# Ceiling rail patient lift with body-weight relief

**Who needs it and why**
- Rehabilitation clinics teach people to walk again. One therapist must be able to lift a heavy patient, then carry part of the weight while the patient walks.
- We build each lift to order for one treatment room, 60 a year.

**What it must do**
- Lift 275 kg through 2.2 m, at up to 60 mm/s.
- Carry 0 to 80 kg of a walking patient's weight. Follow rise and fall at 180 mm/s in the upper 0.8 m of the lift.
- Keep above the walker: 1.2 m/s with up to 40 kg relieved, 0.9 m/s with 80 kg.
- Give at least 2.5 m of straight travel.

**Room and interfaces**
- Room 5.5 m long, concrete slab 2.9 m above the floor. Parked, everything hangs at least 2.0 m above the floor.
- Harnesses and slings with two loops, held about 600 mm apart.
- 230 V, 50 Hz; electrical rating 1,000 W.
- Installed mass 33.9 kg.
- Indoors, wiped daily with disinfectant.

**Safety**
- ISO 10535 and IEC 60601-1; proof load 1.5 times rated.
- No single failure in the lifting drive may drop the patient.
- With all power gone, staff on the floor can lower the patient, at no more than 0.2 m/s.

**Cost**
- Works cost up to €8,000 a lift; special tooling up to €15,000 in all.

**Our means**
- A general machine and sheet-metal shop with welding, printing, assembly and electrical test. Suppliers cast, mould, forge, extrude, cut gears, heat-treat, coat and make circuit boards.

The designer's answer:

**What the patient asks of the strap**

The rated load is 275 kg, or 2,700 N, and the proof load 4,050 N. Lifting at 60 mm/s takes only 162 W. Walking asks for speed instead: the strap must follow at 180 mm/s, and the carriage must keep up with a person without being dragged.

**The winch rides with the patient**

A winch fixed at the rail's end would keep its weight off the carriage. To hold the height constant during travel, though, the strap must run in two falls over the trolley. The drum then takes in 4.4 m instead of 2.2 m, and the long strap's stretch spoils the relief. I put the winch in the carriage.

An unpowered carriage also loses. Speeding up 18 kg at 1 m/s² takes 18 N, and a cable reel pulls 12 N more, all from someone who can hardly walk. So travel is powered, and a light prong on the strap reads its lean for the control.

A battery for eight hours at an assumed mean of 100 W would hold 0.8 kWh and add about 5 kg to the carriage. A self-winding mains reel hangs still. It stands beyond the rail's end and to one side, so its cord always pulls away from the carriage.

**A gear that runs both ways**

The 38 mm polyester strap winds on itself round a 40 mm core. With the drum full, its pull acts at 37.55 mm: 2,700 N × 0.03755 m = 101 N m.

A worm gear of 100 to 1 at 50% efficiency would need 2.0 N m from the motor, and the load could not turn it backward for lowering without power. I take a size 32 strain wave reducer, 80 to 1, behind a 32 to 40 tooth belt. The 1.6 N m servo motor gives 1.6 × 100 × 0.725 = 116 N m, and the reducer is rated at 118.

The drum turns once a second at most. That is 236 mm/s when full and 206 mm/s with 0.8 m paid out. At the bottom it falls to 140 mm/s, where nobody walks.

**Nothing in the drive may drop anyone**

The 3.2 N m spring-applied brake sits on the reducer's input shaft, behind the belt, so a broken belt leaves it working. It holds 3.2 × 80 = 256 N m at the drum.

If the reducer fails, a centrifugal pawl on the drum flies into a ring of ten teeth, at most 36 degrees later. A rigid ring would leave the whole blow to the strap's stretch. This one slips between two friction linings at 160 N m, just above the proof load's 152. That limits the strap to 4.3 kN on a full drum. Shims under six stacks of disc springs set the torque on the bench. Those drawn give 0.38 × 2 × 6 × 914 N × 0.0346 m = 144 N m, so they must be about 0.1 mm thicker.

With all power gone, a red cord, let down before each lift, opens the brake. The falling load turns the motor, whose phases then lie on a 2.7 ohm resistor. I estimate under 150 mm/s.

**Weighing, and a top stop that works at any lean**

The strap turns down over a roller on a load pin, which weighs the patient. It leaves through an acetal plate with rounded edges. That plate is also the upper limit: the swivel lifts it, a sensor trips after 1 mm, and after 6.5 mm it meets a 7075 bridge between the chassis plates. The bridge takes a full stall, 304 N m / 0.03755 m = 8.1 kN: at most 4,050 N × 110 / 4 / 334 mm³ = 333 MPa in each leg, where 7075 yields at about 500.

**Rail and running gear**

Three hangers stand 1,600 mm apart. Patient and carriage at mid-span give 2,880 N × 1,600 / 4 / 19,000 mm³ = 61 MPa in the 6063 extrusion, and about 4.7 mm of sag. The wheels run inside on acetal treads. Posts with M8 anchors reach the slab.

The strap hangs close to the front bogie, which therefore carries 252 / 282 = 89% of the load and is the driven one. Its motor gives 1 N m × 24 / 18 / 0.02 m, or 60 N after losses, and 180 N at peak. At 810 rpm the carriage reaches 1.27 m/s. Stopping takes 58 kg × 1.2² / (2 × 180 N) = 0.23 m with 40 kg relieved and 0.22 m from 0.9 m/s with 80 kg. Flags slow the carriage 250 mm before each buffer. Polyurethane tyres, squeezed by rollers under the rail, give grip when the lift is empty.

**A bar that hangs level by itself**

Below the strap, a needle thrust bearing lets the patient turn, and a cross joint lets the bar see-saw 30 degrees and roll 25 each way. The hooks hold the loops 299 mm to each side. At the tube's middle, beside its screw hole, 1,350 N × 299 mm / 877 mm³ = 460 MPa. With 60% of the load on one hook it is 552, and 828 at the proof load. Mild steel would yield, so tube and collar are hardened 42CrMo4, which yields at about 900. The collar is milled in one piece with its ears, so no weld below the strap carries the patient.

**Sixty a year, with little tooling**

Injection moulds for two large side covers would use up the tooling money on 120 pieces a year. The covers are vacuum formed in ABS, which asks for sloping walls and round edges. Belly and top are rolled 5052 sheet. Pendant shells are printed in nylon powder.

The mass target decides the chassis: two 4.76 mm aluminium plates with windows, laser cut, with the seats then bored on the mill. Drum, lid and housings are turned from aluminium; highly loaded shafts are 42CrMo4. Motors, reducer, brake, drives, bearings and strap are bought.

**Power and leads**

Mains enters an end box with a fused filter under a hood. A 48 V supply feeds both drives through a stop relay. A small backup battery keeps the controls alive and lets the pendant lower the patient. Leads are tied to spacers and plates. The pendant's coiled cord stretches less than the lift travels, so the pendant is taken in the hand before lowering. Forgotten on the bar, it is held back by the cord until its hook, which is open below, slips off upward; that this harms neither cord nor patient is to be tested.

**Assembly and service**

The drum goes between the plates first, then roller, reducer, brake, motor and belt. Bogies, electrics and covers follow. On site the unit slides into the rail's end before the stops are clamped and cross-bolted. Six screws free each side cover. The strap changes at one pin below and one bolt in the drum, which is reached once the power supply is unscrewed.

**Verdicts**

- 275 kg, 2.2 m, 60 mm/s: met; 116 N m against 101.
- Relief of 0 to 80 kg: to be tested. Following speed: met, 206 mm/s at 0.8 m down.
- Travel at 1.2 and 0.9 m/s: speed met by the gearing. Keeping above the walker is to be tested. Braking grip is to be tested; the tyres alone give about 110 N. Stopping within the flags' 0.25 m takes 58 × 1.2² / (2 × 0.25) = 167 N, so unless the loaded treads add 57 N, the flags must be longer.
- Travel length: met, 2.87 m, with the last 0.25 m at each end at a creep.
- Room length: met, about 4.6 m from rail to reel.
- Parked height: met, about 2.2 m.
- Loop spacing: met, 599 mm.
- 1,000 W: met by the sum. With 16 A for the lift drive, the drives and backup unit could draw 984 W at 48 V, which would leave 16 W for the supply's losses. So the lift drive's input is limited to 12 A: 16.5 A in all × 48 V / 0.9 = 880 W, at an assumed 90% efficiency. The winch keeps 576 W, and a full lift takes 162 / 0.725 = 223 W at the motor's shaft. Mains draw with the supply's losses is to be measured.
- Mass of 33.9 kg: missed, at about 40 kg. Catalogue drives bring the unit to about 16 kg, where the target leaves 10. I know no cheap way to save the 6 kg, so I ask the buyer: may the lift weigh 40?
- Single failure, proof load and both standards: to be tested.
- Lowering without power: to be tested with heavy patients, missed with light ones. Below about 70 kg on a full drum, or 90 kg at 1.3 m down, the reducer may not run backward, and a helper must pull the bar down. For a 50 kg patient that can be a 40 kg pull, so a crank rod, not yet in the model, must turn the input shaft from the floor, against the closed brake, so that no load can run away and spin the rod; its coupling and the time it takes have to be worked out and tested before release.
- Disinfectant: to be tested on coatings, ABS and trims.
- €8,000 and tooling: not costed; both must be added up from quotes before release. Formed covers, laser-cut plates and printed shells serve them.

Two more weak spots stay open. At 1.33 m down, about the lowest that a patient hangs free, the strap pulls at only 29.3 mm, and a caught fall can reach 160 N m / 0.0293 m = 5.5 kN. Even shared equally, that puts 2,750 N × 299 mm / 877 mm³ = 938 MPa on the spreader tube, which would yield: it needs a thicker wall. A full stall puts 11.5 kN on the 10 kN load pin, so the scale must be checked afterwards. The lift drive's peak must be limited to 265 N m at the drum, or a stronger pin chosen.

design.py (build123d, millimetres) builds the pieces and their assembly, and ends with product, the parts list, where each made piece names the folder of its shop programs. Its other words: bodies: what moves as one, the first standing still; joins: how the copies of a body hold; joints: a tree, each at 0 in the pose drawn; stops: copies that meet at the end of a range; couples: gears, screws, belts and cables; springs: their two ends; cables: drawn only; order: each copy with the way it comes from, and how far; show: about six seconds of the product at work; stands: false if it is held, hung or bolted down; mounted: what a wall, door or bench holds; carries: the load of its use; yearly: how many are made in a year; spec: the ratings, loads, sizes and flows of such a product; drives: what moves each axis; tools: tool points with their payload. Part 1 of 6:

FILE: design.py
"""Ceiling rail patient lift with body-weight relief: rail, powered carriage, strap winch, swivel, spreader and pendant."""
import functools
import math

from build123d import *


# Heights are measured from the housing's underside; x runs along the rail toward the end box.
BELLY_Z = 262.8  # above the lowest point of the raised lift; the room's floor lies 2.2 m further down
LOW = (Align.CENTER, Align.CENTER, Align.MIN)
HIGH = (Align.CENTER, Align.CENTER, Align.MAX)
CLEAR = {2: 2.4, 3: 3.4, 4: 4.5, 5: 5.5, 6: 6.6, 8: 9, 10: 11}  # clearance holes
PITCH = {3: 0.5, 4: 0.7, 5: 0.8, 6: 1, 8: 1.25, 10: 1.5, 12: 1.75}
PRESS, PILOT_PLAY = 0.01, 0.08  # interference of a pressed ring; play of a spigot in its plate
HEX_KEY, HEX_DEPTH = 5, 5  # broached sockets
SENSOR_D, SENSOR_PITCH, SENSOR_L = 8, 1, 30  # inductive sensors, IEC 60947-5-2
CLINCH_HOLE, CLINCH_SHANK = 5.4, 0.9  # M4 self-clinching nut

# Housing
HALF_L, HOUSE_H, SHEET_Y, SKIN = 279, 200, 127.5, 1.21
R_BOSS_END, R_BOX_END, R_TOP = 97, 78, 18
SEAM_Z, SEAM_GAP, SEAM_W = 132, 2, 11
TRIM_W, TRIM_OUT, TRIM_IN = 11, 2, 1.5
BELLY_SCREWS = [(x, y) for x in (115, -163) for y in (-77, 77)]
TOP_SCREWS = [(x, y) for x in (45, -225) for y in (-77, 77)]
BELLY_DIMPLE_D, BELLY_DIMPLE_H = 21, 3
SOCKET_X, SOCKET_D, SOCKET_WASHER = -121, 12, (24, 12.2, 1)
LEAD_AT, LEAD_D, RELIEF_HOLE, RELIEF_FLATS = (238, 48), 6.8, 12, 10.8  # a cord of 3 x 1 mm2
BELLY_EARTH, TOP_EARTH, BOX_EARTH, EARTH_STUD_D, BOND_AT, GROMMET_HOLE = (180, 92), (240, 92), (-36, 150), 4, (48, 112), 6
STRAP_X, DRUM_X, DRUM_Z = 155, R_BOSS_END - HALF_L, R_BOSS_END

# Chassis
PLATE_IN, PLATE_T = 55, 4.76
PLATE_OUT = PLATE_IN + PLATE_T
SPACER_D, SPACER_SUPPLY, SPACER_SHORT, SPACER_MID, SPACER_LONG = 10, 45, 72, 2 * PLATE_IN, 129
FRONT_X, REAR_X = 185, -97  # kingpins
BEAM_W, BEAM_H, BEAM_Z, BEAM_SCREW_X = 28, 22, 132, 8.5
LUG_W, LUG_L, LUG_H, LUG_SCREW_X, LUG_SCREW_H = 26, 25, 16, 8, 10
TIE_RODS = [(-254, 90), (-135, 20)]

# Side covers: levels from the middle plane
RIM_Y, FACE_Y, TERRACE_Y, CRESCENT_Y, BOSS_Y = 130, 138, 176, 195, 200
COVER_WALL, COVER_INSET, COVER_DRAFT, STEP_DRAFT, STEP_R, EDGE_R = 2, 1, 7, 12, 7, 4
FACE_PLAN = [(99, -90, 30), (400, -90, 30), (400, 296, 30), (-128, 296, 25), (99, 162, 75)]
TERRACE_PLAN = [(-400, -60, 30), (-164, -60, 30), (88, 98, 92), (-83, 266, 30), (-400, 266, 30)]
BOSS_INSET, DISH_D, DISH_FLOOR_D, DISH_DEPTH, DISC_D, DISC_T, DISC_RIM_W, DISC_RIM_H = 1.5, 76, 54, 19, 44, 1.5, 4, 1.5
DISC_SEAT = BOSS_Y - DISH_DEPTH - 0.5  # skimmed flat
KEY_HOLE_D, HOLE_PLUG_T = 30, 1.5  # under the disc a key reaches the input shaft, as a last resort
DIMPLE_FLOOR_D, DIMPLE_SLOPE = 13, 40
COVER_SCREWS = [(254, 181, SPACER_SHORT), (215, 34, SPACER_SHORT), (-47, 174, SPACER_MID), (-255, 176, SPACER_MID), (18, 33, SPACER_LONG), (-214, 42, SPACER_LONG)]

# End box and exit plate
BOX_T, BOX_R, BOX_X, BOX_Y, BOX_LOW, BOX_TOP, BOX_FLANGE_Y = 1.52, 3, 361, 84, 99, 171, 110
BOX_NOTCH_X, BOX_NOTCH_W, BOX_NOTCH_Z, BOX_WINDOW_X, BOX_WINDOW_H = 316, 18, 136, 295, 20
BOX_WALL_SCREWS = [(y, z) for y in (-100, 100) for z in (107, 162)]
TRAY_SCREW_X, TRAY_SCREW_Z, TRAY_LOW, TRAY_TOP, TRAY_GAP = (306, 343), 110, 95, 121, 2
GLAND_D, GLAND_Z = 16, 146
FILTER_X, FILTER_Y, FILTER_SCREW_Y, EARTH_STUD = 314, 0, 38, (348, 0)
HOOD_T, HOOD_FROM, HOOD_TO, HOOD_Y, HOOD_FOOT_Y, HOOD_TOP, HOOD_STUD_X, HOOD_STUD_Y, HOOD_LEAD_AT = 2, 281.5, 359, 56, 74, 163, 320, 66, (328, 26)
EXIT_L, EXIT_W, EXIT_TAB_L, EXIT_TAB_W, EXIT_T, EXIT_DROP = 98, 76, 32, 48, 4, 11
EXIT_SCREW_X, EXIT_SLOT_L, EXIT_SLOT_W, EXIT_EDGE_R = 24, 44, 20, 3

# Upper limit: the swivel lifts the exit plate on two pins, against springs and toward a bridge between the chassis plates
BRIDGE_IN, BRIDGE_OUT, BRIDGE_END, BRIDGE_TIE, BRIDGE_LOW, BRIDGE_TOP, BRIDGE_PAD_Y, BRIDGE_PAD_Z, BRIDGE_SCREW_X = 13, 32, 27.5, 10, 2, 13, 24, -0.5, 20.5
FLAP_PIN_D, FLAP_PIN_PLAY, FLAP_PIN_FLATS, FLAP_HEAD_D, FLAP_HEAD_T, SENSOR_HEAD_T, FLAP_SEAT = 8, 0.2, 6, 12, 2, 9, 1
FLAP_SPRINGS, FLAP_SPRING_D, FLAP_SPRING_WIRE, FLAP_SPRING_COILS, FLAP_SPRING_FREE, FLAP_SPRING_L = [(22.5, -16), (-22.5, 16)], 8, 0.6, 7, 26, 17
BRACKET_Y, BRACKET_L, BRACKET_LEG, BRACKET_T, BRACKET_SCREWS, SENSOR_Z, SENSOR_GAP = 16, 16, 20, 2, [(-4.5, 13), (4.5, 13)], 11.5, 2.5
FLAP_TRAVEL = EXIT_DROP - EXIT_T + BRIDGE_PAD_Z  # the sensor trips after 1; from the top speed the winch stops in 4.6 more

# Rail and its hangers
RAIL_Z, RAIL_W, RAIL_H, RAIL_L, RAIL_MID_X = 224, 65, 76, 3500, -520
RAIL_SIDE_H, RAIL_R, RAIL_WALL, RAIL_FLANGE, RAIL_ROOF, RAIL_SLOT = 66, 12, 5, 6, 60, 20
TEE_OUT, TEE_W, TEE_H, TEE_MOUTH, SLOT_NUT_T = 32, 23, 6.5, 11, 7.94
POST_X, POST_PITCH, POST_W, POST_WALL, POST_L, STUD_D, STUD_L = -640, 1600, 35, 2, 73, 20, 27
STUD_FOOT_T, STUD_HEAD_D, STUD_HEAD_T, HANGER_SCREW_D, POST_WINDOW = 4, 30, 3, 10, 29
POST_DRAIN_D, POST_DRAIN_Z, POST_VENT_Z = 10, 12, 55
POST_PLATE, POST_PLATE_T, POST_BOLT_Y, POST_HEAD, POST_HEAD_T, ANCHOR_PITCH = 76, 6.35, 28, 90, 4.76, 66
STOP_L, STOP_W, STOP_H, STOP_BOLT_X, STOP_CLAMP_T, CAP_T, CAP_SCREW_Y, BUFFER_D, BUFFER_L = 75, 40, 30, 15, 6.35, 1.9, 12, 30, 30
FLAG_L, FLAG_W, FLAG_H, FLAG_T, FLAG_FROM_END, FLAG_DROP, FLAG_SCREW_X, FLAG_SCREW_Z = 270, 20, 30, 2, 110, 4, 100, 23
LIMIT_SENSORS, LIMIT_GAP = [(FRONT_X + 55, -46), (REAR_X - 55, -46)], 2.5  # each meets its flag 250 before the buffer
REEL_AT, REEL_TURN, REEL_D, REEL_W, REEL_DROP, REEL_MOUTH = (2100, 1200), 35, 380, 218, 210, (-350, -326)  # beyond the rail's end, so that the cord always pulls away from the box

# Swivel and spreader
SWIVEL_TOP, SWIVEL_D, SWIVEL_H, NECK_D, NECK_H = -13, 52, 43, 44, 9
SWIVEL_BORE, SWIVEL_FLOOR, SWIVEL_SLOT, SWIVEL_SLOT_DEPTH = 26, 3.5, 14, 6
STRAP_PIN_D, STRAP_PIN_L, STRAP_PIN_DROP, STRAP_PIN_SEAT, STRAP_PIN_SCREW, STRAP_PIN_KEY = 8, 51, 15.5, 18, 6, 4
THRUST_SEAT_T, THRUST_T, CASTLE_FLATS, CASTLE_H, CASTLE_SLOT_Z, STEM_PIN_D, STEM_PIN_L, STEM_PIN_Z, ACCESS_TURN = 3, 5.75, 17, 8, 5, 2.5, 16, 6.5, 77
EYE_Z, EYE_D, EYE_W, EYE_NECK_D, ROCKER_PIN_D, ROCKER_HEAD_D, ROCKER_HEAD_T = -72.5, 24, 18, 12, 8, 12, 3
BARREL_D, EYE_WINDOW_W, EYE_WINDOW_H, ROCKER_SWING, ROCKER_ROLL, PIN_PLAY = 14, 8.5, 18.4, 30, 25, 0.07
ROCKER_THREAD, ROCKER_TAIL, ROCKER_KEY, LOCK_PIN_D, LOCK_PIN_L, LOCK_PIN_OUT = 6, 8, 4, 1.5, 8, 5.6
BAR_DROP, BAR_D, BAR_WALL, BAR_BEND_R, BAR_BEND, BAR_RUNS = 29.5, 27, 2.5, 200, 12.5, (56, 56, 93)
PAD_D, COLLAR_D, COLLAR_WALL, COLLAR_L, EAR_R, EAR_GAP, EAR_BLEND, EAR_ROOT_R = 33, 34, 3, 34, 7.5, 23, 6.5, 1.5
HOOK_T, HOOK_EDGE_R, HOOK_HEAD, HOOK_OUT, HOOK_LIMB, HOOK_R, HOOK_TIP, HOOK_SCREW_X = 12.7, 3, 7, 43, 10, 16, 15, 9
TANG_D, TANG_L, TANG_TOP, TANG_CUT, PLUG_FINGER_L = 21.7, 28, 12, 9.525, 16
BAR_YAW, BAR_TIP = -13, 6.5

# Pendant: x across, y along, z out of the screen
PENDANT_W, PENDANT_L, PENDANT_CHIN_W, PENDANT_CHIN_L = 106, 193, 76, 24
PENDANT_FRONT, PENDANT_BACK, PENDANT_WALL, PENDANT_HEEL = 14, 20, 2.5, 9
SCREEN_W, SCREEN_L, SCREEN_Y, WINDOW_W, WINDOW_L = 80, 124, 14, 56, 97
PENDANT_SCREWS = [(x, y) for x in (-44, 44) for y in (-52, 86)]
PENDANT_HOOK_W, PENDANT_HOOK_T, PENDANT_HOOK_Y, PENDANT_HOOK_SCREWS = 30, 4, 68, (18, 36)
STOP_KEY_Y, STOP_KEY_D, STOP_HEAD_D, CORD_D, CORD_X = -76, 16, 22, 4, 30
PENDANT_ALONG, PENDANT_LEAN = -34, 42

# Winch: z of its pieces runs from the middle plane toward -y
STRAP_W, STRAP_T, LOOP_W, LOOP_TAIL, LIFT_RANGE = 38, 1.3, 22, 66, 2200  # both loops are narrower; the tail runs from the pin to the seam's end
CORE_D, COIL_TURNS, FLANGE_D, DRUM_NECK_D = 40, 14, 90, 36  # two turns stay on at the end of the range
STRAP_BOLT_D, STRAP_BOLT_Z, STRAP_BOLT_END, DRUM_SLOT = 8, -28, 34, 11
COIL_D = CORE_D + 2 * COIL_TURNS * STRAP_T
DRUM_END, DRUM_BORE, DRUM_HUB_D, JOURNAL_D, FAR_JOURNAL_D = 75, 16, 30, 50, 25
GEAR_MODULE, DRUM_TEETH, SENDER_TEETH, SENDER_ANGLE, BACKLASH = 1.5, 68, 20, -30, 0.1
GEAR_FROM, GEAR_TO, GEAR_WEB, GEAR_BACK, RECESS_D, GEAR_SKIRT_D = -53, -38, -34, -28, 93, 97.5
PAWL_ANGLE, PAWL_IN, PAWL_OUT, PAWL_SWEEP, PAWL_SWING, PAWL_T, PAWL_TIP_R, ABUTMENT_R, ABUTMENT_SWEEP, ABUTMENT_H = 112, 22.5, 37, 42, 15, 4.76, 1.3, 33.5, 70, 6
RATCHET_D, RATCHET_RIM, RATCHET_BORE, RATCHET_WALL, RATCHET_WEB, RATCHET_GAP, RATCHET_TEETH, RATCHET_LEAD, POCKET_DEPTH = 89, 7, 77, 2, 3, 1, 10, 4, 4.5
LINING_D, LINING_T, CLUTCH_HUB_D, CLUTCH_FLANGE_T, CLUTCH_GAP, CLUTCH_PLAY = 76, 1.5, 62, 4, 0.5, 0.3  # the ratchet ring slips between two linings at 160 N m
CATCH_PCD, CATCH_COUNT, CATCH_SHOULDER, CATCH_THREAD, CATCH_HOLE, CATCH_SHIM_D, FAR_D, FAR_T, FAR_SPIGOT = 54, 6, 20, 9.5, 6.4, 14, 70, 5.5, 5
STACK_D, STACK_BORE, STACK_LEAF, STACK_CONE, STACK_PAIRS = 12.5, 6.2, 0.7, 0.15, 5  # disc springs DIN 2093 A, pressed to half of their cone
PAWL_ARM = (PAWL_IN + PAWL_OUT) / 2
PAWL_PIN, SPRING_PIN = (33, 20), (33, 90)  # radius, and angle from the pivot
RATIO, SPLINE_D, SPLINE_W, SPLINE_PCD, SPLINE_PD = 80, 110, 14, 100, 81.28  # strain wave cup set, size 32
CUP_DEPTH, CUP_BOSS, CUP_BOSS_T, CUP_BORE, CUP_PCD, WAVE_L, WAVE_BORE = 23.8, 52, 6.8, 26, 40, 20.2, 14
CUP_DOWEL_D, CUP_DOWEL_L, CUP_DOWEL_IN = 5, 16, 9.5  # the cup is ordered with its boss drilled for eight M5 and four spring dowels
SPLINE_Z = DRUM_END + CUP_DEPTH
HOUSING_PILOT, HOUSING_PCD, FAR_PILOT, CLAMP_RING_T = 70, 82, 44, 3.04
LID_T, LID_FACE, BRAKE_D, BRAKE_L, BRAKE_PCD, BRAKE_PLATE_T, SEAL_D, SEAL_W = 5, 131.5, 71, 19, 65, 2, 21, 3
LID_SHIM, FAR_SHIM = (23.8, 20, 0.5), (36.8, 31, 0.5)  # outside, bore, thickness; each is chosen at assembly to leave 0.02 to 0.05 of end float
BRAKE_HUB_FLATS, BRAKE_HUB_L, BRAKE_HUB_SEAT = 19, 8, LID_FACE + 1  # the input shaft's shoulder holds the hub clear of lid and seal
LEVER_ANGLE, LEVER_R, LEVER_Z, LEVER_SWING, YOKE_BORE, YOKE_T, YOKE_W, TRUNNION_D = 150, 80, 11.5, 10, 75, 2, 8, 4  # the brake's hand release
RELEASE_AT, RELEASE_D, FAIRLEAD_D, FAIRLEAD_HEAD, FAIRLEAD_L = (-85, 168), 2, 12, 4, 8  # its cord leaves the boss end at (y, height)
HANK_D, HANK_TURNS, PULL_RING_D, PULL_RING_T, PULL_EYE_L, STOPPER_L = 52, 6, 36, 5, 6, 8  # 1 m of cord, hitched up out of sight while the lift is parked
INPUT_D, BELT_Z, BELT_W, BELT_PITCH, BELT_TEETH, BELT_SPAN, MOTOR_TEETH, INPUT_TEETH = 12, 159, 9, 5, 96, 149.86, 32, 40  # HTD 5M
MOTOR_X, MOTOR_W, MOTOR_L, MOTOR_FLANGE, MOTOR_PILOT, MOTOR_PCD, MOTOR_SHAFT = DRUM_X + BELT_SPAN, 60, 108, 8, 50, 70, 14
MOTOR_POSTS, MOTOR_PLATE_T = [(x, z) for x in (-30, 30) for z in (-42, 42)], 3.42
ROLLER_D, ROLLER_FLANGE_D, ROLLER_L, LOAD_PIN_D, KEEPER_D, KEEPER_AXLE_D, KEEPER_GAP = 36, 46, 46, 17, 14, 8, 4.7  # the seams pass the gap
STRAP_RUN_Z = DRUM_Z - (COIL_D - STRAP_T) / 2
ROLLER_AT = (STRAP_X - (ROLLER_D + STRAP_T) / 2 - 0.2, STRAP_RUN_Z - (ROLLER_D + STRAP_T) / 2 - 0.2)
KEEPER_AT = (ROLLER_AT[0] + (ROLLER_D + KEEPER_D) / 2 + KEEPER_GAP, ROLLER_AT[1])
PRONG_D, FORK_DROP, FORK_ANCHOR, FORK_SPRING_Z = 5, 14, (185, 26), 48.3
FORK_AT = (STRAP_X - (PRONG_D + STRAP_T) / 2, 25)
SWITCH_SIZE, SWITCH_HOLES, SWITCH_HINGE, SWITCH_TRAVEL = (27.8, 15.9, 10.3), [(-11.1, -5.15), (11.1, 5.15)], (-11.5, 8.2), 13  # V3 microswitch
SWITCH_POST, SWITCH_SETTING, SLACK_AT, SLACK_LEAN, STRAP_END_AT = 40, 3, (105, 75), 2, (-120, 88.5)

# Carriage: a bogie's origin lies midway between its axles
WHEEL_D, WHEEL_OUT, AXLE_D, AXLE_JOURNAL_D, AXLE_SEAT_D, WHEELBASE = 40, 24.5, 12, 15, 28, 60
TYRE_CORD, TYRE_SEAT_D, TYRE_GROOVE, TYRE_Z = 2.5, 35.7, 3.15, 16.5
AXLE_Z = RAIL_Z + RAIL_FLANGE + WHEEL_D / 2
CHEEK_T, CHEEK_GAP, CHEEK_X, CHEEK_TOP, CHEEK_SLOT_LOW, CHEEK_LOW = 4.76, 8, 62, 18, -28, -103
IDLER_BORE, PINION_BORE = 19 - PRESS, 8.03  # on its bearing; keyed and bonded to the motor's shaft
TRAVEL_MODULE, AXLE_TEETH, IDLER_TEETH, PINION_TEETH, TRAVEL_GEAR_W = 1.25, 24, 56, 18, 5.5
IDLER_AT, PINION_AT = (0, -40), (-27.75, -77)
GUIDE_SCREW, GUIDE_HEAD, GUIDE_W, GUIDE_AXLE_X, GUIDE_LOW, GUIDE_TOP, SHIM_T = (56, 9), 17.5, 20, 71.5, -19, 21, 1
TOP_ROLLER_D, TOP_ROLLER_W = RAIL_W - 2 * RAIL_WALL - 0.6, 9
PRESSURE_D, PRESSURE_W, PRESSURE_SPACER = 30, 8, 3  # its tyre is squeezed 1 mm against the rail's underside
TONGUE_SCREWS, TONGUE_D, TONGUE_H, KINGPIN_D = [(-6.5, -95), (6.5, -95)], 26, 17, 12
TRAVEL_MOTOR_D, TRAVEL_MOTOR_L, TRAVEL_PILOT, TRAVEL_PCD = 42, 124, 25, 35

# Electrics: places are (x, height) on a chassis plate
SUPPLY_AT, SUPPLY_SIZE, SUPPLY_HOLES, SUPPLY_BAR_L, SUPPLY_BAR_T = (-170, 119), (170, 85, 42.5), (70, 25), 98, 2.28
BACKUP_AT, BACKUP_SIZE = (-48, 30), (116, 36, 40)
LIFT_DRIVE_AT, LIFT_DRIVE_SIZE = (76, 124), (118, 74, 26)
TRAVEL_DRIVE_AT, TRAVEL_DRIVE_SIZE = (84, 78), (76, 44, 20)
RELAY_AT, RELAY_SIZE = (84, 128), (60, 34, 30)
RESISTOR_AT, RESISTOR_SIZE, EARTH_AT, BOND_SCREW_AT = (46, 68), (70, 32, 24), (218, 147), (234, 160)
BOARD_AT, BOARD_L, BOARD_W, BOARD_T, BOARD_POST = (-27, 100), 110, 80, 1.6, 8
BOARD_HOLES = [(x, y) for x in (-51, 51) for y in (-36, 36)]
BOARD_PLUGS = {"supply": (36, 33), "brake": (22, 33), "relay": (-38, 33), "lift bus": (2, 33), "travel bus": (-20, 33), "load pin": (-48, 18), "angle": (-48, -16),
               "top": (-36, -33), "slack": (-22, -33), "end": (-9, -33), "pendant": (10, -33), "height": (33, -33)}


def sin(degrees):
    return math.sin(math.radians(degrees))


def cos(degrees):
    return math.cos(math.radians(degrees))


def tan(degrees):
    return math.tan(math.radians(degrees))


def polar(radius, angle, centre=(0, 0)):
    return centre[0] + radius * cos(angle), centre[1] + radius * sin(angle)


def circle_of(diameter, count, start=0, centre=(0, 0)):
    """The places on a bolt circle."""
    return [polar(diameter / 2, start + 360 * k / count, centre) for k in range(count)]


def rounded(points):
    """A face through the corners (x, y) or (x, y, radius); a negative radius is a chamfer."""
    with BuildSketch(mode=Mode.PRIVATE) as shape:
        Polygon(*[p[:2] for p in points], align=None)
        for x, y, *radius in points:
            corner = shape.vertices().sort_by_distance((x, y, 0))[0]
            if radius and radius[0] > 0:
                fillet(corner, radius[0])
            elif radius and radius[0] < 0:
                chamfer(corner, -radius[0])
    face = shape.sketch.face()
    return face if face.normal_at().Z > 0 else -face


def turned(profile):
    """A solid of revolution about z through the corners (diameter, z) or (diameter, z, radius)."""
    with BuildPart(mode=Mode.PRIVATE) as solid:
        with BuildSketch(Plane.XZ):
            add(rounded([(d / 2, *rest) for d, *rest in profile]))
        revolve(axis=Axis.Z)
    return solid.part


def drilled(holes):
    """The room that holes take: (mouth, direction, diameter, depth), then {"tap": its depth} (with "pitch", if fine), {"sink": its diameter} or {"ream": True}."""
    rooms = []
    for at, along, d, depth, *more in holes:
        more = more[0] if more else {}
        core = d - more.get("pitch", PITCH[d]) if "tap" in more else d
        mouth = [(more["sink"], 0), (d, (more["sink"] - d) / 2)] if "sink" in more else [(d, 0)]
        thread = [(d, more["tap"]), (core, more["tap"])] if more.get("tap", depth) < depth else []
        last = core if thread else d
        rooms.append(Plane(at, z_dir=along) * turned([(0, 0), *mouth, *thread, (last, depth), (0, depth + 0.3 * last)]))
    return rooms


def gear_outline(module, teeth):
    """Involute teeth of 20 degrees, one of them on +x."""
    pitch_r = module * teeth / 2
    base_r, root_r, tip_r = pitch_r * cos(20), pitch_r - 1.25 * module, pitch_r + module
    involute = lambda r: math.degrees(math.sqrt(max((r / base_r) ** 2 - 1, 0)) - math.acos(min(base_r / r, 1)))
    half = lambda r: math.degrees((math.pi * module / 2 - BACKLASH) / (2 * pitch_r)) + involute(pitch_r) - involute(r)
    start = max(base_r, root_r)
    radii = [start, (start + tip_r) / 2 - 0.15 * module, tip_r]
    with BuildSketch(mode=Mode.PRIVATE) as gear:
        with BuildLine():
            for k in range(teeth):
                middle = 360 * k / teeth
                for side in (-1, 1):
                    ThreePointArc(*[polar(r, middle + side * half(r)) for r in radii])
                    if start > root_r:
                        Line(polar(root_r, middle + side * half(start)), polar(start, middle + side * half(start)))
                ThreePointArc(*[polar(tip_r, middle + side * half(tip_r)) for side in (-1, 0, 1)])
                ThreePointArc(polar(root_r, middle + half(start)), polar(root_r, middle + 180 / teeth), polar(root_r, middle + 360 / teeth - half(start)))
        make_face()
    return gear.sketch


def tooth_gaps(module, teeth, low, high):
    """What the hob takes from a blank."""
    with BuildPart(mode=Mode.PRIVATE) as gaps:
        with BuildSketch(Plane.XY.offset(low)):
            Circle(module * (teeth / 2 + 2))
            add(gear_outline(module, teeth), mode=Mode.SUBTRACT)
        extrude(amount=high - low)
    return gaps.part


def meshing(teeth, turn, toward, other_teeth):
    """How a gear stands that meshes with one which is turned by turn; toward: the angle from that one to this."""
    return toward + 180 + 180 / other_teeth - (turn - toward) * teeth / other_teeth


KEY_DEPTH = {2: (1.2, 1), 4: (2.5, 1.8), 5: (3, 2.3)}  # DIN 6885: in the shaft, in the hub


def key_seats(keys):
    """Closed keyways on the +y side of a shaft: (z of the middle, shaft diameter, width, length)."""
    with BuildPart(mode=Mode.PRIVATE) as seats:
        for z, d, width, length in keys:
            with BuildSketch(Plane((0, d / 2 - KEY_DEPTH[width][0], z), UP, NORTH)):
                SlotOverall(length, width)
            extrude(amount=width)
    return seats.part


def keyway(d, width, low, high):
    """A hub's keyway, on +y."""
    with BuildPart(mode=Mode.PRIVATE) as way:
        with Locations((0, 0, low)):
            Box(width, d / 2 + KEY_DEPTH[width][1], high - low, align=(Align.CENTER, Align.MIN, Align.MIN))
    return way.part


def plain_ring(outside, bore, length):
    with BuildPart(mode=Mode.PRIVATE) as ring:
        Cylinder(outside / 2, length, align=LOW)
        Cylinder(bore / 2, length, align=LOW, mode=Mode.SUBTRACT)
    return ring.part


def hexagon(flats, length, bore=0):
    with BuildPart(mode=Mode.PRIVATE) as prism:
        with BuildSketch():
            RegularPolygon(flats / 2, 6, major_radius=False)
            if bore:
                Circle(bore / 2, mode=Mode.SUBTRACT)
        extrude(amount=length)
    return prism.part


def key_socket(top, key=HEX_KEY):
    """The room of a hexagon socket in a face at z = top, with the drilled hole that takes the broach's chips."""
    return drilled([((0, 0, top), DOWN, key, HEX_DEPTH + 1.5)]) + [Pos(0, 0, top - HEX_DEPTH) * hexagon(key + 0.1, HEX_DEPTH)]


UP, DOWN, EAST, WEST, NORTH, SOUTH = (0, 0, 1), (0, 0, -1), (1, 0, 0), (-1, 0, 0), (0, 1, 0), (0, -1, 0)


# ---------------------------------------------------------------- covers

def housing_outline(inset):
    end, low, high = HALF_L - inset, inset, HOUSE_H - inset
    return rounded([(-end, low, R_BOSS_END - inset), (end, low, R_BOX_END - inset), (end, high, R_TOP - inset), (-end, high, R_TOP - inset)])


def above_step(plan, level, wall):
    """All that lies above one level of the side cover, with the step's slope, root and crest."""
    with BuildPart(mode=Mode.PRIVATE) as room:
        with BuildSketch(Plane.XY.offset(CRESCENT_Y - wall)):
            add(rounded(plan))
            if wall:
                offset(amount=wall * tan(45 - STEP_DRAFT / 2))
        extrude(amount=level - CRESCENT_Y, taper=STEP_DRAFT)
        fillet(room.faces().sort_by(Axis.Z)[0].edges(), STEP_R + wall)
        with Locations((0, 0, CRESCENT_Y - wall)):
            Box(6 * HALF_L, 6 * HALF_L, 40, align=LOW)
        fillet(room.faces().filter_by(Plane.XY).sort_by(Axis.Z)[1].inner_wires()[0].edges(), STEP_R - wall)
    return room.part


@functools.cache
def cover_form(wall, low):
    """The side cover's outside (wall 0), or the forming tool that gives its inside; z is the distance from the middle plane."""
    inset, slant = COVER_INSET + wall / cos(COVER_DRAFT), tan(45 - COVER_DRAFT / 2)
    boss_d = 2 * (R_BOSS_END - COVER_INSET - BOSS_INSET - (BOSS_Y - RIM_Y) * tan(COVER_DRAFT) - wall * slant)
    top, root, floor = BOSS_Y - wall, TERRACE_Y - 2 * EDGE_R - wall, BOSS_Y - DISH_DEPTH - wall
    flare = 2 * wall * tan(30)
    with BuildPart(mode=Mode.PRIVATE) as form:
        with BuildSketch(Plane.XY.offset(low)):
            add(housing_outline(inset - (RIM_Y - low) * tan(COVER_DRAFT)))
        extrude(amount=BOSS_Y - low, taper=COVER_DRAFT)
        add(above_step(FACE_PLAN, FACE_Y, wall), mode=Mode.SUBTRACT)
        add(above_step(TERRACE_PLAN, TERRACE_Y, wall), mode=Mode.SUBTRACT)
        sides = [edge for face in form.faces() if abs(face.normal_at().Z - sin(COVER_DRAFT)) < 0.001 for edge in face.edges() if edge.center().Z > low + 1]
        fillet([edge for edge in sides if sum(edge.is_same(other) for other in sides) == 1], EDGE_R - 0.9 * wall)
        with Locations((DRUM_X, DRUM_Z)):
            add(turned([(0, root), (boss_d + 2 * (top - root) * tan(COVER_DRAFT), root), (boss_d, top, STEP_R - wall), (DISH_D + flare, top, STEP_R - wall),
                        (DISH_FLOOR_D + flare, floor, EDGE_R + wall), (0, floor)]))
        for x, y, spacer in COVER_SCREWS:
            seat, d = PLATE_OUT + spacer + COVER_WALL - wall, DIMPLE_FLOOR_D + 2 * wall * tan(45 - DIMPLE_SLOPE / 2)
            depth = min(level for level in (FACE_Y, TERRACE_Y, BOSS_Y if x < DRUM_X else CRESCENT_Y) if level > seat + wall) + 0.1 - wall - seat
            with Locations((x, y, seat)):
                rim = d + 2 * depth * tan(DIMPLE_SLOPE)
                add(turned([(0, 0), (d, 0), (rim, depth, EDGE_R - wall), (rim + 5, depth), (rim + 5, depth + 1), (0, depth + 1)]), mode=Mode.SUBTRACT)
    return form.part


@functools.cache
def make_side_cover():
    with BuildPart() as cover:
        add(cover_form(0, RIM_Y))
        add(cover_form(COVER_WALL, RIM_Y - 10), mode=Mode.SUBTRACT)
        with Locations(*[(x, y, PLATE_OUT + spacer) for x, y, spacer in COVER_SCREWS]):
            Cylinder(3.25, 4 * COVER_WALL, mode=Mode.SUBTRACT)  # wide, for the plastic's growth with heat
        with Locations((DRUM_X, DRUM_Z, DISC_SEAT)):
            Cylinder(DISC_D / 2 + 0.2, DISC_T, align=LOW, mode=Mode.SUBTRACT)
            Cylinder(KEY_HOLE_D / 2, 4 * COVER_WALL, mode=Mode.SUBTRACT)
    return cover.part


def make_far_side_cover():
    with BuildPart() as cover:
        add(mirror(make_side_cover(), Plane.YZ, mode=Mode.PRIVATE))
    return cover.part


DISC_FIELD_D, DISC_TOP = DISC_D - 2 * DISC_RIM_W, DISC_T + DISC_RIM_H
DISC_PROFILE = [(0, 0), (DISC_D, 0), (DISC_D, DISC_TOP, 1.2), (DISC_FIELD_D, DISC_TOP, 1.2), (DISC_FIELD_D, DISC_T), (0, DISC_T)]


def make_boss_disc():
    with BuildPart() as disc:
        add(turned(DISC_PROFILE))
    return disc.part


def wrap(keep):
    """The sheet round the housing, below (-1) or above (1) the seam."""
    with BuildPart(mode=Mode.PRIVATE) as sheet:
        with BuildSketch(Plane.XZ):
            add(housing_outline(0))
            add(housing_outline(SKIN), mode=Mode.SUBTRACT)
            with Locations((0, SEAM_Z + keep * (SEAM_GAP / 2 + HOUSE_H / 2))):
                Rectangle(3 * HALF_L, HOUSE_H, mode=Mode.INTERSECT)
        extrude(amount=SHEET_Y, both=True)
    return sheet.part


EXIT_WINDOW = (STRAP_X, 0), 2 * BRIDGE_OUT + 4, 2 * BRIDGE_PAD_Y + 4  # centre, length, width


def make_belly_cover():
    with BuildPart() as belly:
        add(wrap(-1))
        top_r, foot_r = BELLY_DIMPLE_D / 2, BELLY_DIMPLE_D / 2 + BELLY_DIMPLE_H
        with Locations(*[(x, y, SKIN) for x, y in BELLY_SCREWS]):
            Cone(foot_r, top_r, BELLY_DIMPLE_H, align=LOW)
        with Locations(*BELLY_SCREWS):
            Cone(foot_r, top_r, BELLY_DIMPLE_H, align=LOW, mode=Mode.SUBTRACT)
        with BuildSketch():
            with Locations(*BELLY_SCREWS):
                Circle(CLEAR[5] / 2)
            with Locations((SOCKET_X, 0)):
                Circle(SOCKET_D / 2 + 0.1)
            with Locations(BELLY_EARTH):
                Circle(EARTH_STUD_D / 2)
            with Locations(EXIT_WINDOW[0]):
                RectangleRounded(*EXIT_WINDOW[1:], 3)
        extrude(amount=10, mode=Mode.SUBTRACT)
        add(drilled([((HALF_L, y, z), WEST, CLINCH_HOLE, 3) for y, z in BOX_WALL_SCREWS if z < SEAM_Z] + [((HALF_L, *BOND_AT), WEST, GROMMET_HOLE, 3)]), mode=Mode.SUBTRACT)
    return belly.part


BOGIE_WINDOW_L, BOGIE_WINDOW_W, FAIRLEAD_HOLE = 144, 58, FAIRLEAD_D + 0.4


def relief_hole(place):
    """Round, with two flats that keep the cord from twisting."""
    with BuildSketch(mode=Mode.PRIVATE) as hole:
        with Locations(place):
            Circle(RELIEF_HOLE / 2)
            Rectangle(RELIEF_HOLE, RELIEF_FLATS, mode=Mode.INTERSECT)
    return hole.sketch


def make_top_cover():
    with BuildPart() as top:
        add(wrap(1))
        with BuildSketch(Plane.XY.offset(HOUSE_H)):
            add(relief_hole(LEAD_AT))
            with Locations((FRONT_X, 0), (REAR_X, 0)):
                RectangleRounded(BOGIE_WINDOW_L, BOGIE_WINDOW_W, 4)
            with Locations(*TOP_SCREWS):
                Circle(CLEAR[5] / 2)
            with Locations(*LIMIT_SENSORS):
                Circle(SENSOR_D / 2 + 0.2)
            with Locations(TOP_EARTH):
                Circle(EARTH_STUD_D / 2)
            with Locations((-10, -100), (-10, 100)):  # vents
                with GridLocations(12, 0, 8, 1):
                    SlotOverall(30, 4, rotation=90)
        extrude(amount=-SKIN, mode=Mode.SUBTRACT)
        add(drilled([((HALF_L, y, z), WEST, CLINCH_HOLE, 3) for y, z in BOX_WALL_SCREWS if z > SEAM_Z]), mode=Mode.SUBTRACT)
        add(drilled([((-HALF_L, *RELEASE_AT), EAST, FAIRLEAD_HOLE, 3)]), mode=Mode.SUBTRACT)
    return top.part


APRON_T = 2


def apron(left, right, rollers):
    """Half of the guard that shuts a window round a bogie's cheeks."""
    with BuildPart() as guard:
        with BuildSketch():
            RectangleRounded(BOGIE_WINDOW_L + 8, BOGIE_WINDOW_W + 16, 4)
            with Locations(((left + right) / 2, 0)):
                RectangleRounded(right - left, CHEEK_GAP + 2 * CHEEK_T + 2, 2, mode=Mode.SUBTRACT)
            if rollers:
                RectangleRounded(PRESSURE_D + 2, CHEEK_GAP + 2 * (CHEEK_T + PRESSURE_SPACER + PRESSURE_W) + 2, 2, mode=Mode.SUBTRACT)
            Rectangle(2 * BOGIE_WINDOW_L, BOGIE_WINDOW_L, align=(Align.CENTER, Align.MAX), mode=Mode.SUBTRACT)
        extrude(amount=APRON_T)
    return guard.part


def make_front_apron():
    return apron(-52, 38, True)


def make_rear_apron():
    return apron(-32, 32, False)


@functools.cache
def make_edge_trim():
    """Rubber channel, cut to length and glued to a loop; z = 0 is the face that the side cover lies on."""
    with BuildPart() as trim:
        with BuildSketch():
            add(housing_outline(-TRIM_OUT))
            add(housing_outline(SKIN + TRIM_IN), mode=Mode.SUBTRACT)
        extrude(amount=-TRIM_W)
        fillet([face.outer_wire() for face in trim.faces().filter_by(Plane.XY)][0].edges(), 1.5)
        with BuildSketch(Plane.XY.offset(SHEET_Y - RIM_Y)):
            add(housing_outline(0))
            add(housing_outline(SKIN), mode=Mode.SUBTRACT)
        extrude(amount=-TRIM_W, mode=Mode.SUBTRACT)
    return trim.part


def make_far_edge_trim():
    with BuildPart() as trim:
        add(mirror(make_edge_trim(), Plane.YZ, mode=Mode.PRIVATE))
    return trim.part


def make_seam_trim():
    """Rubber H profile between belly and top cover; x = 0 is the sheets' outside."""
    with BuildPart() as trim:
        with BuildSketch():
            with Locations(((TRIM_OUT - SKIN - TRIM_IN) / 2, 0)):
                RectangleRounded(TRIM_OUT + SKIN + TRIM_IN, SEAM_W, 1)
            with Locations((-SKIN / 2, (SEAM_GAP + SEAM_W) / 2), (-SKIN / 2, -(SEAM_GAP + SEAM_W) / 2)):
                Rectangle(SKIN, SEAM_W, mode=Mode.SUBTRACT)
        extrude(amount=RIM_Y - TRIM_W - 0.2, both=True)
    return trim.part


def make_end_box():
    """x = 0 is the housing's end face."""
    end, t, r = BOX_X - HALF_L, BOX_T, BOX_R
    half = [(0, BOX_FLANGE_Y), (0, BOX_Y - t, r + t), (end - t, BOX_Y - t, r)], [(end, BOX_Y, r + t), (t, BOX_Y, r), (t, BOX_FLANGE_Y)]
    flip = lambda corners: [(x, -y, *rest) for x, y, *rest in reversed(corners)]
    with BuildPart() as box:
        with BuildSketch(Plane.XY.offset(BOX_LOW)):
            add(rounded(half[0] + flip(half[0]) + flip(half[1]) + half[1]))
        extrude(amount=BOX_TOP - BOX_LOW)
        with BuildSketch(Plane.XZ):
            with Locations((BOX_NOTCH_X - HALF_L, BOX_TOP)):
                RectangleRounded(BOX_NOTCH_W, 2 * (BOX_TOP - BOX_NOTCH_Z), 4)
            with Locations((0, SEAM_Z)):
                RectangleRounded(2 * (BOX_WINDOW_X - HALF_L), BOX_WINDOW_H, 2)
        extrude(amount=BOX_FLANGE_Y, both=True, mode=Mode.SUBTRACT)
        with BuildSketch(Plane.YZ.offset(end)):
            with Locations((0, BOX_TOP)):
                SlotCenterToCenter(2 * (BOX_TOP - GLAND_Z), GLAND_D + 0.4, rotation=90)
        extrude(amount=-t, mode=Mode.SUBTRACT)
        add(drilled([((0, y, z), EAST, CLEAR[4], t) for y, z in BOX_WALL_SCREWS] + [((end, *BOX_EARTH), WEST, EARTH_STUD_D, t)]), mode=Mode.SUBTRACT)
        add(drilled([((x - HALF_L, -BOX_Y, TRAY_SCREW_Z), NORTH, CLINCH_HOLE, 2 * BOX_Y) for x in TRAY_SCREW_X]), mode=Mode.SUBTRACT)
    return box.part


TRAY_Y, TRAY_FROM, TRAY_TO, TRAY_LIP_Y = BOX_Y + BOX_T, TRAY_GAP + BOX_R, BOX_X - HALF_L - 1, BOX_Y - 2
TRAY_FLOOR, HOOD_STUDS = TRAY_LOW + BOX_T, [(HOOD_STUD_X, -HOOD_STUD_Y), (HOOD_STUD_X, HOOD_STUD_Y)]
TRAY_STUDS = [(FILTER_X, FILTER_Y - FILTER_SCREW_Y), (FILTER_X, FILTER_Y + FILTER_SCREW_Y), EARTH_STUD, *HOOD_STUDS]


def make_box_tray():
    """x = 0 is the housing's end face, z = 0 the tray's underside."""
    t, high, lip = BOX_T, TRAY_TOP - TRAY_LOW, TRAY_TO + 2 * BOX_T + 1
    with BuildPart() as tray:
        with BuildSketch(Plane.YZ.offset(TRAY_FROM)):
            add(rounded([(-TRAY_Y, high), (-TRAY_Y, 0, 2 * t), (TRAY_Y, 0, 2 * t), (TRAY_Y, high), (BOX_Y, high), (BOX_Y, t, t), (-BOX_Y, t, t), (-BOX_Y, high)]))
        extrude(amount=TRAY_TO - TRAY_FROM)
        with BuildSketch(Plane.XZ):
            add(rounded([(TRAY_TO, 0), (lip, 0, 2 * t), (lip, high), (lip - t, high), (lip - t, t, t), (TRAY_TO, t)]))
        extrude(amount=TRAY_LIP_Y, both=True)
        add(drilled([((x - HALF_L, -TRAY_Y, TRAY_SCREW_Z - TRAY_LOW), NORTH, CLEAR[4], 2 * TRAY_Y) for x in TRAY_SCREW_X]), mode=Mode.SUBTRACT)
        add(drilled([((x - HALF_L, y, 0), UP, EARTH_STUD_D, t) for x, y in TRAY_STUDS]), mode=Mode.SUBTRACT)
    return tray.part


def make_mains_hood():
    """With the tray, the box's end and the housing's wall it shuts in filter, gland and earth studs; it comes off only with a spanner."""
    t, low = HOOD_T, TRAY_FLOOR
    outside = [(HOOD_FOOT_Y, low + t), (HOOD_Y, low + t, t), (HOOD_Y, HOOD_TOP, 2 * t)]
    inside = [(HOOD_Y - t, HOOD_TOP - t, t), (HOOD_Y - t, low, 2 * t), (HOOD_FOOT_Y, low)]
    flip = lambda corners: [(-y, *rest) for y, *rest in reversed(corners)]
    with BuildPart() as hood:
        with BuildSketch(Plane.YZ.offset(HOOD_FROM)):
            add(rounded(outside + flip(outside) + flip(inside) + inside))
        extrude(amount=HOOD_TO - HOOD_FROM)
        with BuildSketch(Plane.XY.offset(HOOD_TOP)):
            add(relief_hole(HOOD_LEAD_AT))
        extrude(amount=-t, mode=Mode.SUBTRACT)
        add(drilled([((*p, low), UP, CLEAR[5], t) for p in HOOD_STUDS]), mode=Mode.SUBTRACT)
    return hood.part


def exit_plate_outline():
    a, b, tab = EXIT_L / 2, EXIT_W / 2, EXIT_TAB_W / 2
    return rounded([(a, -b, 3), (a, b, 3), (-a, b, 3), (-a, tab, 4), (-a - EXIT_TAB_L, tab, 3), (-a - EXIT_TAB_L, -tab, 3), (-a, -tab, 4), (-a, -b, 3)])


FLAP_PINS = [(-EXIT_SCREW_X, 0), (EXIT_SCREW_X, 0)]
EXIT_HOLES = [((*p, 0), UP, CLEAR[4], EXIT_T + 1, {"sink": 9}) for p in FLAP_PINS]


def exit_plate_seats():
    """For the springs, and for the pins' flats, which keep the pins from turning with their screws."""
    with BuildSketch(mode=Mode.PRIVATE) as seats:
        with Locations(*FLAP_SPRINGS):
            Circle(FLAP_SPRING_D / 2 + 0.25)
        with Locations(*FLAP_PINS):
            SlotCenterToCenter(FLAP_PIN_D, FLAP_PIN_FLATS + 0.1)
    return seats.sketch


def make_exit_plate():
    """The flap of the upper limit; z = 0 is its underside."""
    with BuildPart() as plate:
        with BuildSketch():
            add(exit_plate_outline())
            RectangleRounded(EXIT_SLOT_W, EXIT_SLOT_L, 3.5, mode=Mode.SUBTRACT)
        extrude(amount=EXIT_T)
        fillet(plate.faces().sort_by(Axis.Z)[0].inner_wires()[0].edges(), EXIT_EDGE_R)  # a leaning strap runs over it
        with BuildSketch(Plane.XY.offset(EXIT_T)):
            add(exit_plate_seats())
        extrude(amount=-FLAP_SEAT, mode=Mode.SUBTRACT)
        add(drilled(EXIT_HOLES), mode=Mode.SUBTRACT)
    return plate.part


FLAP_SEAT_Z, BRIDGE_SCREW_Z = EXIT_T - EXIT_DROP - FLAP_SEAT, (BRIDGE_LOW + BRIDGE_TOP) / 2
FLAP_PIN_HOLE = ((0, 0, 0), UP, 4, 11, {"tap": 8.5})


def flap_pin_profile(head):
    d, length = FLAP_PIN_D - FLAP_PIN_PLAY, BRIDGE_TOP - FLAP_SEAT_Z
    return [(0, 0), (d, 0, -0.3), (d, length), (FLAP_HEAD_D, length), (FLAP_HEAD_D, length + head, -0.4), (0, length + head)]


def flap_pin(head):
    """It slides in the bridge, on which its head rests; z = 0 stands in the exit plate."""
    with BuildPart() as pin:
        add(turned(flap_pin_profile(head)))
        with Locations(*[(0, side * (FLAP_PIN_FLATS + FLAP_PIN_D) / 2, 0) for side in (-1, 1)]):
            Box(FLAP_PIN_D, FLAP_PIN_D, FLAP_SEAT + 0.3, align=LOW, mode=Mode.SUBTRACT)
        add(drilled([FLAP_PIN_HOLE]), mode=Mode.SUBTRACT)
    return pin.part


def make_flap_pin():
    return flap_pin(FLAP_HEAD_T)


def make_sensor_pin():
    """Its head rises past the top sensor's face and never touches it."""
    return flap_pin(SENSOR_HEAD_T)


def make_flap_spring():
    with BuildPart() as spring:
        add(plain_ring(FLAP_SPRING_D, FLAP_SPRING_D - 2 * FLAP_SPRING_WIRE, FLAP_SPRING_L))
    return spring.part


BRIDGE_GUIDES = [((*p, BRIDGE_PAD_Z), UP, FLAP_PIN_D, BRIDGE_TOP - BRIDGE_PAD_Z + 2, {"ream": True}) for p in FLAP_PINS]
BRIDGE_HOLES = [*[((i * BRIDGE_SCREW_X, k * PLATE_IN, BRIDGE_SCREW_Z), (0, -k, 0), 5, 16, {"tap": 13}) for i in (-1, 1) for k in (-1, 1)],
                *[((EXIT_SCREW_X + x, BRACKET_Y + y, BRIDGE_TOP), DOWN, 3, 9, {"tap": 7.5}) for x, y in BRACKET_SCREWS]]

def bridge_outline():
    """A U that is open toward the angle fork."""
    leg = [(BRIDGE_IN, PLATE_IN - BRIDGE_TIE, 7), (BRIDGE_IN, -PLATE_IN), (BRIDGE_END, -PLATE_IN), (BRIDGE_END, -48, 7), (BRIDGE_OUT, -36, 7), (BRIDGE_OUT, 36, 7), (BRIDGE_END, 48, 7), (BRIDGE_END, PLATE_IN)]
    return rounded(leg + [(-x, *rest) for x, *rest in reversed(leg)])


def make_stop_bridge():
    """Its pads reach through the belly. If the limit fails, the winch stalls against them and the chassis."""
    with BuildPart() as bridge:
        with BuildSketch(Plane.XY.offset(BRIDGE_PAD_Z)):
            add(bridge_outline())
        extrude(amount=BRIDGE_TOP - BRIDGE_PAD_Z)
        with Locations(*[(0, side * (BRIDGE_PAD_Y + PLATE_IN / 2), BRIDGE_LOW) for side in (-1, 1)]):
            Box(3 * BRIDGE_OUT, PLATE_IN, BRIDGE_TOP, align=HIGH, mode=Mode.SUBTRACT)
        with Locations(*[(*p, FLAP_SEAT_Z) for p in FLAP_SPRINGS]):
            Cylinder(FLAP_SPRING_D / 2 + 0.25, FLAP_SPRING_L, align=LOW, mode=Mode.SUBTRACT)
        add(drilled(BRIDGE_GUIDES + BRIDGE_HOLES), mode=Mode.SUBTRACT)
    return bridge.part


BRACKET_HOLES = [((0, 0, SENSOR_Z), NORTH, SENSOR_D + 0.3, BRACKET_T + 1), *[((*p, 0), UP, CLEAR[3], BRACKET_T + 1) for p in BRACKET_SCREWS]]


def make_sensor_bracket():
    """Its corner lies along x; the sensor's two nuts set the point where it trips."""
    with BuildPart() as bracket:
        Box(BRACKET_L, BRACKET_LEG, BRACKET_T, align=(Align.CENTER, Align.MIN, Align.MIN))
        Box(BRACKET_L, BRACKET_T, BRACKET_LEG, align=(Align.CENTER, Align.MIN, Align.MIN))
        add(drilled(BRACKET_HOLES), mode=Mode.SUBTRACT)
    return bracket.part


# ---------------------------------------------------------------- rail and hangers

def rail_outline():
    a, tee = RAIL_W / 2, TEE_OUT / 2
    return rounded([(a, 0, RAIL_R), (a, RAIL_SIDE_H, 2), (tee, RAIL_SIDE_H, 1), (tee, RAIL_H, 1), (-tee, RAIL_H, 1), (-tee, RAIL_SIDE_H, 1), (-a, RAIL_SIDE_H, 2), (-a, 0, RAIL_R)])


def rail_section():
    wall = RAIL_W / 2 - RAIL_WALL
    with BuildSketch(mode=Mode.PRIVATE) as section:
        add(rail_outline())
        add(rounded([(-wall, RAIL_FLANGE, 5), (wall, RAIL_FLANGE, 5), (wall, RAIL_ROOF, 3), (-wall, RAIL_ROOF, 3)]), mode=Mode.SUBTRACT)
        Rectangle(RAIL_SLOT, 4 * RAIL_FLANGE, mode=Mode.SUBTRACT)
        with Locations((0, RAIL_SIDE_H + TEE_H)):
            RectangleRounded(TEE_W, SLOT_NUT_T + 1, 0.5, align=(Align.CENTER, Align.MAX), mode=Mode.SUBTRACT)
        with Locations((0, RAIL_H)):
            Rectangle(TEE_MOUTH, 2 * TEE_H, mode=Mode.SUBTRACT)
    return section.sketch


BUFFER_Z = 17
CROSS_BOLT = (STOP_L / 2, RAIL_FLANGE + BUFFER_Z)  # from the rail's end, and above its underside
FLAG_X = RAIL_L / 2 - FLAG_FROM_END - FLAG_L / 2
RAIL_HOLES = [*[((end * (RAIL_L / 2 - CROSS_BOLT[0]), -RAIL_W / 2, CROSS_BOLT[1]), NORTH, CLEAR[8], RAIL_W + 1) for end in (-1, 1)],
              *[((end * FLAG_X + x, -RAIL_W / 2, FLAG_SCREW_Z - FLAG_DROP), NORTH, 4, RAIL_WALL + 2, {"tap": RAIL_WALL + 2}) for end in (-1, 1) for x in (-FLAG_SCREW_X, FLAG_SCREW_X)]]


def make_rail():
    with BuildPart() as rail:
        with BuildSketch(Plane.YZ):
            add(rail_section())
        extrude(amount=RAIL_L / 2, both=True)
        add(drilled(RAIL_HOLES), mode=Mode.SUBTRACT)
    return rail.part


FLAG_HOLES = [((x, 0, FLAG_SCREW_Z), NORTH, CLEAR[4], FLAG_T + 1) for x in (-FLAG_SCREW_X, FLAG_SCREW_X)]


def make_limit_flag():
    """Its corner lies along x; a travel sensor reads its foot from below."""
    with BuildPart() as flag:
        Box(FLAG_L, FLAG_W, FLAG_T, align=(Align.CENTER, Align.MIN, Align.MIN))
        Box(FLAG_L, FLAG_T, FLAG_H, align=(Align.CENTER, Align.MIN, Align.MIN))
        add(drilled(FLAG_HOLES), mode=Mode.SUBTRACT)
    return flag.part


POST_TUBE_HOLES = [((POST_W / 2, 0, POST_DRAIN_Z), WEST, POST_DRAIN_D, 2 * POST_WALL), ((0, -POST_W / 2, POST_VENT_Z), NORTH, POST_DRAIN_D, 2 * POST_WALL)]


def make_post_tube():
    """The wash before coating runs out of its two holes."""
    with BuildPart() as tube:
        with BuildSketch():
            RectangleRounded(POST_W, POST_W, 2 * POST_WALL)
            RectangleRounded(POST_W - 2 * POST_WALL, POST_W - 2 * POST_WALL, POST_WALL, mode=Mode.SUBTRACT)
        extrude(amount=POST_L)
        add(drilled(POST_TUBE_HOLES), mode=Mode.SUBTRACT)
    return tube.part


def post_plate():
    with BuildPart(mode=Mode.PRIVATE) as plate:
        with BuildSketch():
            RectangleRounded(POST_PLATE, POST_PLATE, 3)
            with Locations((0, -POST_BOLT_Y), (0, POST_BOLT_Y)):
                Circle(CLEAR[8] / 2, mode=Mode.SUBTRACT)
        extrude(amount=POST_PLATE_T)
    return plate.part


def make_post_foot():
    """The hanger's screw head stands in its window."""
    with BuildPart() as foot:
        add(post_plate())
        with BuildSketch():
            RectangleRounded(POST_WINDOW, POST_WINDOW, 3)
        extrude(amount=POST_PLATE_T, mode=Mode.SUBTRACT)
    return foot.part


def make_hanger_plate():
    with BuildPart() as plate:
        add(post_plate())
        Cylinder(CLEAR[HANGER_SCREW_D] / 2, POST_PLATE_T, align=LOW, mode=Mode.SUBTRACT)
    return plate.part


def make_post_head():
    """Anchored to the slab above the ceiling tiles."""
    with BuildPart() as head:
        with BuildSketch():
            RectangleRounded(POST_HEAD, POST_HEAD, 5)
            RectangleRounded(POST_WINDOW, POST_WINDOW, 3, mode=Mode.SUBTRACT)
            with GridLocations(ANCHOR_PITCH, ANCHOR_PITCH, 2, 2):
                Circle(CLEAR[8] / 2, mode=Mode.SUBTRACT)
        extrude(amount=POST_HEAD_T)
    return head.part


STUD_PROFILE = [(CLEAR[HANGER_SCREW_D], 0), (TEE_OUT, 0, -0.5), (TEE_OUT, STUD_FOOT_T), (STUD_D, STUD_FOOT_T), (STUD_D, STUD_L - STUD_HEAD_T), (STUD_HEAD_D, STUD_L - STUD_HEAD_T),
                (STUD_HEAD_D, STUD_L, -0.5), (CLEAR[HANGER_SCREW_D], STUD_L)]


def make_hanger_stud():
    """Its foot stands on the whole width of the rail's top, and takes the roll of a sideways pull."""
    with BuildPart() as stud:
        add(turned(STUD_PROFILE))
    return stud.part


SLOT_NUT_HOLE = [((0, 0, SLOT_NUT_T), DOWN, HANGER_SCREW_D, SLOT_NUT_T + 3, {"tap": SLOT_NUT_T + 3})]


def make_slot_nut():
    with BuildPart() as nut:
        with BuildSketch():
            RectangleRounded(40, TEE_W - 1.2, 2)
        extrude(amount=SLOT_NUT_T)
        add(drilled(SLOT_NUT_HOLE), mode=Mode.SUBTRACT)
    return nut.part


STOP_HOLES = [*[((STOP_L / 2 + x, 0, 0), UP, 8, 20, {"tap": 16}) for x in (-STOP_BOLT_X, STOP_BOLT_X)], ((STOP_L, 0, BUFFER_Z), WEST, 8, 14.5, {"tap": 12}),
              *[((0, y, BUFFER_Z), EAST, 5, 14, {"tap": 11}) for y in (-CAP_SCREW_Y, CAP_SCREW_Y)], ((CROSS_BOLT[0], -STOP_W / 2, BUFFER_Z), NORTH, CLEAR[8], STOP_W + 1)]


def make_end_stop():
    """x = 0 is flush with the rail's end. It is clamped to the flanges, and a bolt through both walls of the rail holds it whatever the clamp does."""
    with BuildPart() as stop:
        Box(STOP_L, STOP_W, STOP_H, align=(Align.MIN, Align.CENTER, Align.MIN))
        add(drilled(STOP_HOLES), mode=Mode.SUBTRACT)
    return stop.part


def make_stop_clamp():
    with BuildPart() as clamp:
        with BuildSketch():
            RectangleRounded(60, STOP_W, 4)
            with GridLocations(2 * STOP_BOLT_X, 0, 2, 1):
                Circle(CLEAR[8] / 2, mode=Mode.SUBTRACT)
        extrude(amount=STOP_CLAMP_T)
    return clamp.part


def make_end_cap():
    with BuildPart() as cap:
        with BuildSketch():
            add(rail_outline())
            with Locations(*[(y, RAIL_FLANGE + BUFFER_Z) for y in (-CAP_SCREW_Y, CAP_SCREW_Y)]):
                Circle(CLEAR[5] / 2, mode=Mode.SUBTRACT)
        extrude(amount=CAP_T)
    return cap.part


# ---------------------------------------------------------------- swivel and spreader

ACCESS_Z = SWIVEL_FLOOR + THRUST_T + STEM_PIN_Z  # the stem's pin is driven in and out through two holes, which set screws shut
ACCESS_HOLES = [((*p, ACCESS_Z), (-2 * p[0] / SWIVEL_D, -2 * p[1] / SWIVEL_D, 0), 4, 15, {"tap": 7}) for p in circle_of(SWIVEL_D, 2, ACCESS_TURN)]
SWIVEL_PIN_HOLES = [((0, -SWIVEL_D / 2, SWIVEL_H - STRAP_PIN_DROP), NORTH, STRAP_PIN_D, SWIVEL_D / 2 + STRAP_PIN_SEAT),
                    ((0, SWIVEL_D / 2, SWIVEL_H - STRAP_PIN_DROP), SOUTH, STRAP_PIN_SCREW, 11, {"tap": 11}), *ACCESS_HOLES]


def swivel_body_profile():
    shoulder = SWIVEL_H - NECK_H
    return [(10.2, 0), (SWIVEL_D - 8, 0), (SWIVEL_D, 4), (SWIVEL_D, shoulder - 2), (SWIVEL_D - 4, shoulder), (NECK_D, shoulder), (NECK_D, SWIVEL_H - 0.5), (NECK_D - 1, SWIVEL_H),
            (SWIVEL_BORE + 1, SWIVEL_H), (SWIVEL_BORE, SWIVEL_H - 0.5), (SWIVEL_BORE, SWIVEL_FLOOR), (10.2, SWIVEL_FLOOR)]


def make_swivel_body():
    with BuildPart() as body:
        add(turned(swivel_body_profile()))
        with BuildSketch(Plane.XY.offset(SWIVEL_H)):
            RectangleRounded(SWIVEL_SLOT, STRAP_W + 3.5, 3.3)
        extrude(amount=-SWIVEL_SLOT_DEPTH, mode=Mode.SUBTRACT)
        add(drilled(SWIVEL_PIN_HOLES), mode=Mode.SUBTRACT)
    return body.part


STRAP_PIN_NECK = -STRAP_PIN_SEAT - 0.6  # the foot of its conical shoulder
STRAP_PIN_THREAD = (-STRAP_PIN_L / 2, STRAP_PIN_NECK - 1.5)  # from, to
STRAP_PIN_PROFILE = [(0, STRAP_PIN_THREAD[0]), (STRAP_PIN_SCREW, STRAP_PIN_THREAD[0], -0.6), (STRAP_PIN_SCREW, STRAP_PIN_THREAD[1]), (4.6, STRAP_PIN_THREAD[1]), (4.6, STRAP_PIN_NECK),
                     (STRAP_PIN_SCREW, STRAP_PIN_NECK), (STRAP_PIN_D - 0.07, -STRAP_PIN_SEAT - 0.02), (STRAP_PIN_D - 0.07, STRAP_PIN_L / 2, -0.4), (0, STRAP_PIN_L / 2)]


def make_strap_pin():
    """Screwed tight against its shoulder in the swivel's far wall; it comes out to change the strap."""
    with BuildPart() as pin:
        add(turned(STRAP_PIN_PROFILE))
        add(key_socket(STRAP_PIN_L / 2, STRAP_PIN_KEY), mode=Mode.SUBTRACT)
    return pin.part


STEM_FOOT = SWIVEL_TOP - SWIVEL_H - EYE_Z - 0.5  # from the eye's middle to the stem's shoulder
STEM_THREAD = STEM_FOOT + 0.5 + SWIVEL_FLOOR + THRUST_T
STEM_TOP = STEM_THREAD + CASTLE_H + 2
EYE_HOLES = [((0, EYE_W / 2, 0), SOUTH, BARREL_D, EYE_W + 2, {"ream": True}), ((0, 5, STEM_THREAD + STEM_PIN_Z), SOUTH, STEM_PIN_D, 11)]


def swivel_eye_profile():
    """A ball that runs into its neck at 45 degrees."""
    r = EYE_D / 2
    cone = r * tan(22.5)
    return [(0, -r), (EYE_D, -r, r - 0.01), (EYE_D, cone, r - 0.01), (EYE_NECK_D, cone + r - EYE_NECK_D / 2, 2), (EYE_NECK_D, STEM_FOOT), (9.98, STEM_FOOT, 0.4), (9.98, STEM_TOP - 1), (8, STEM_TOP), (0, STEM_TOP)]
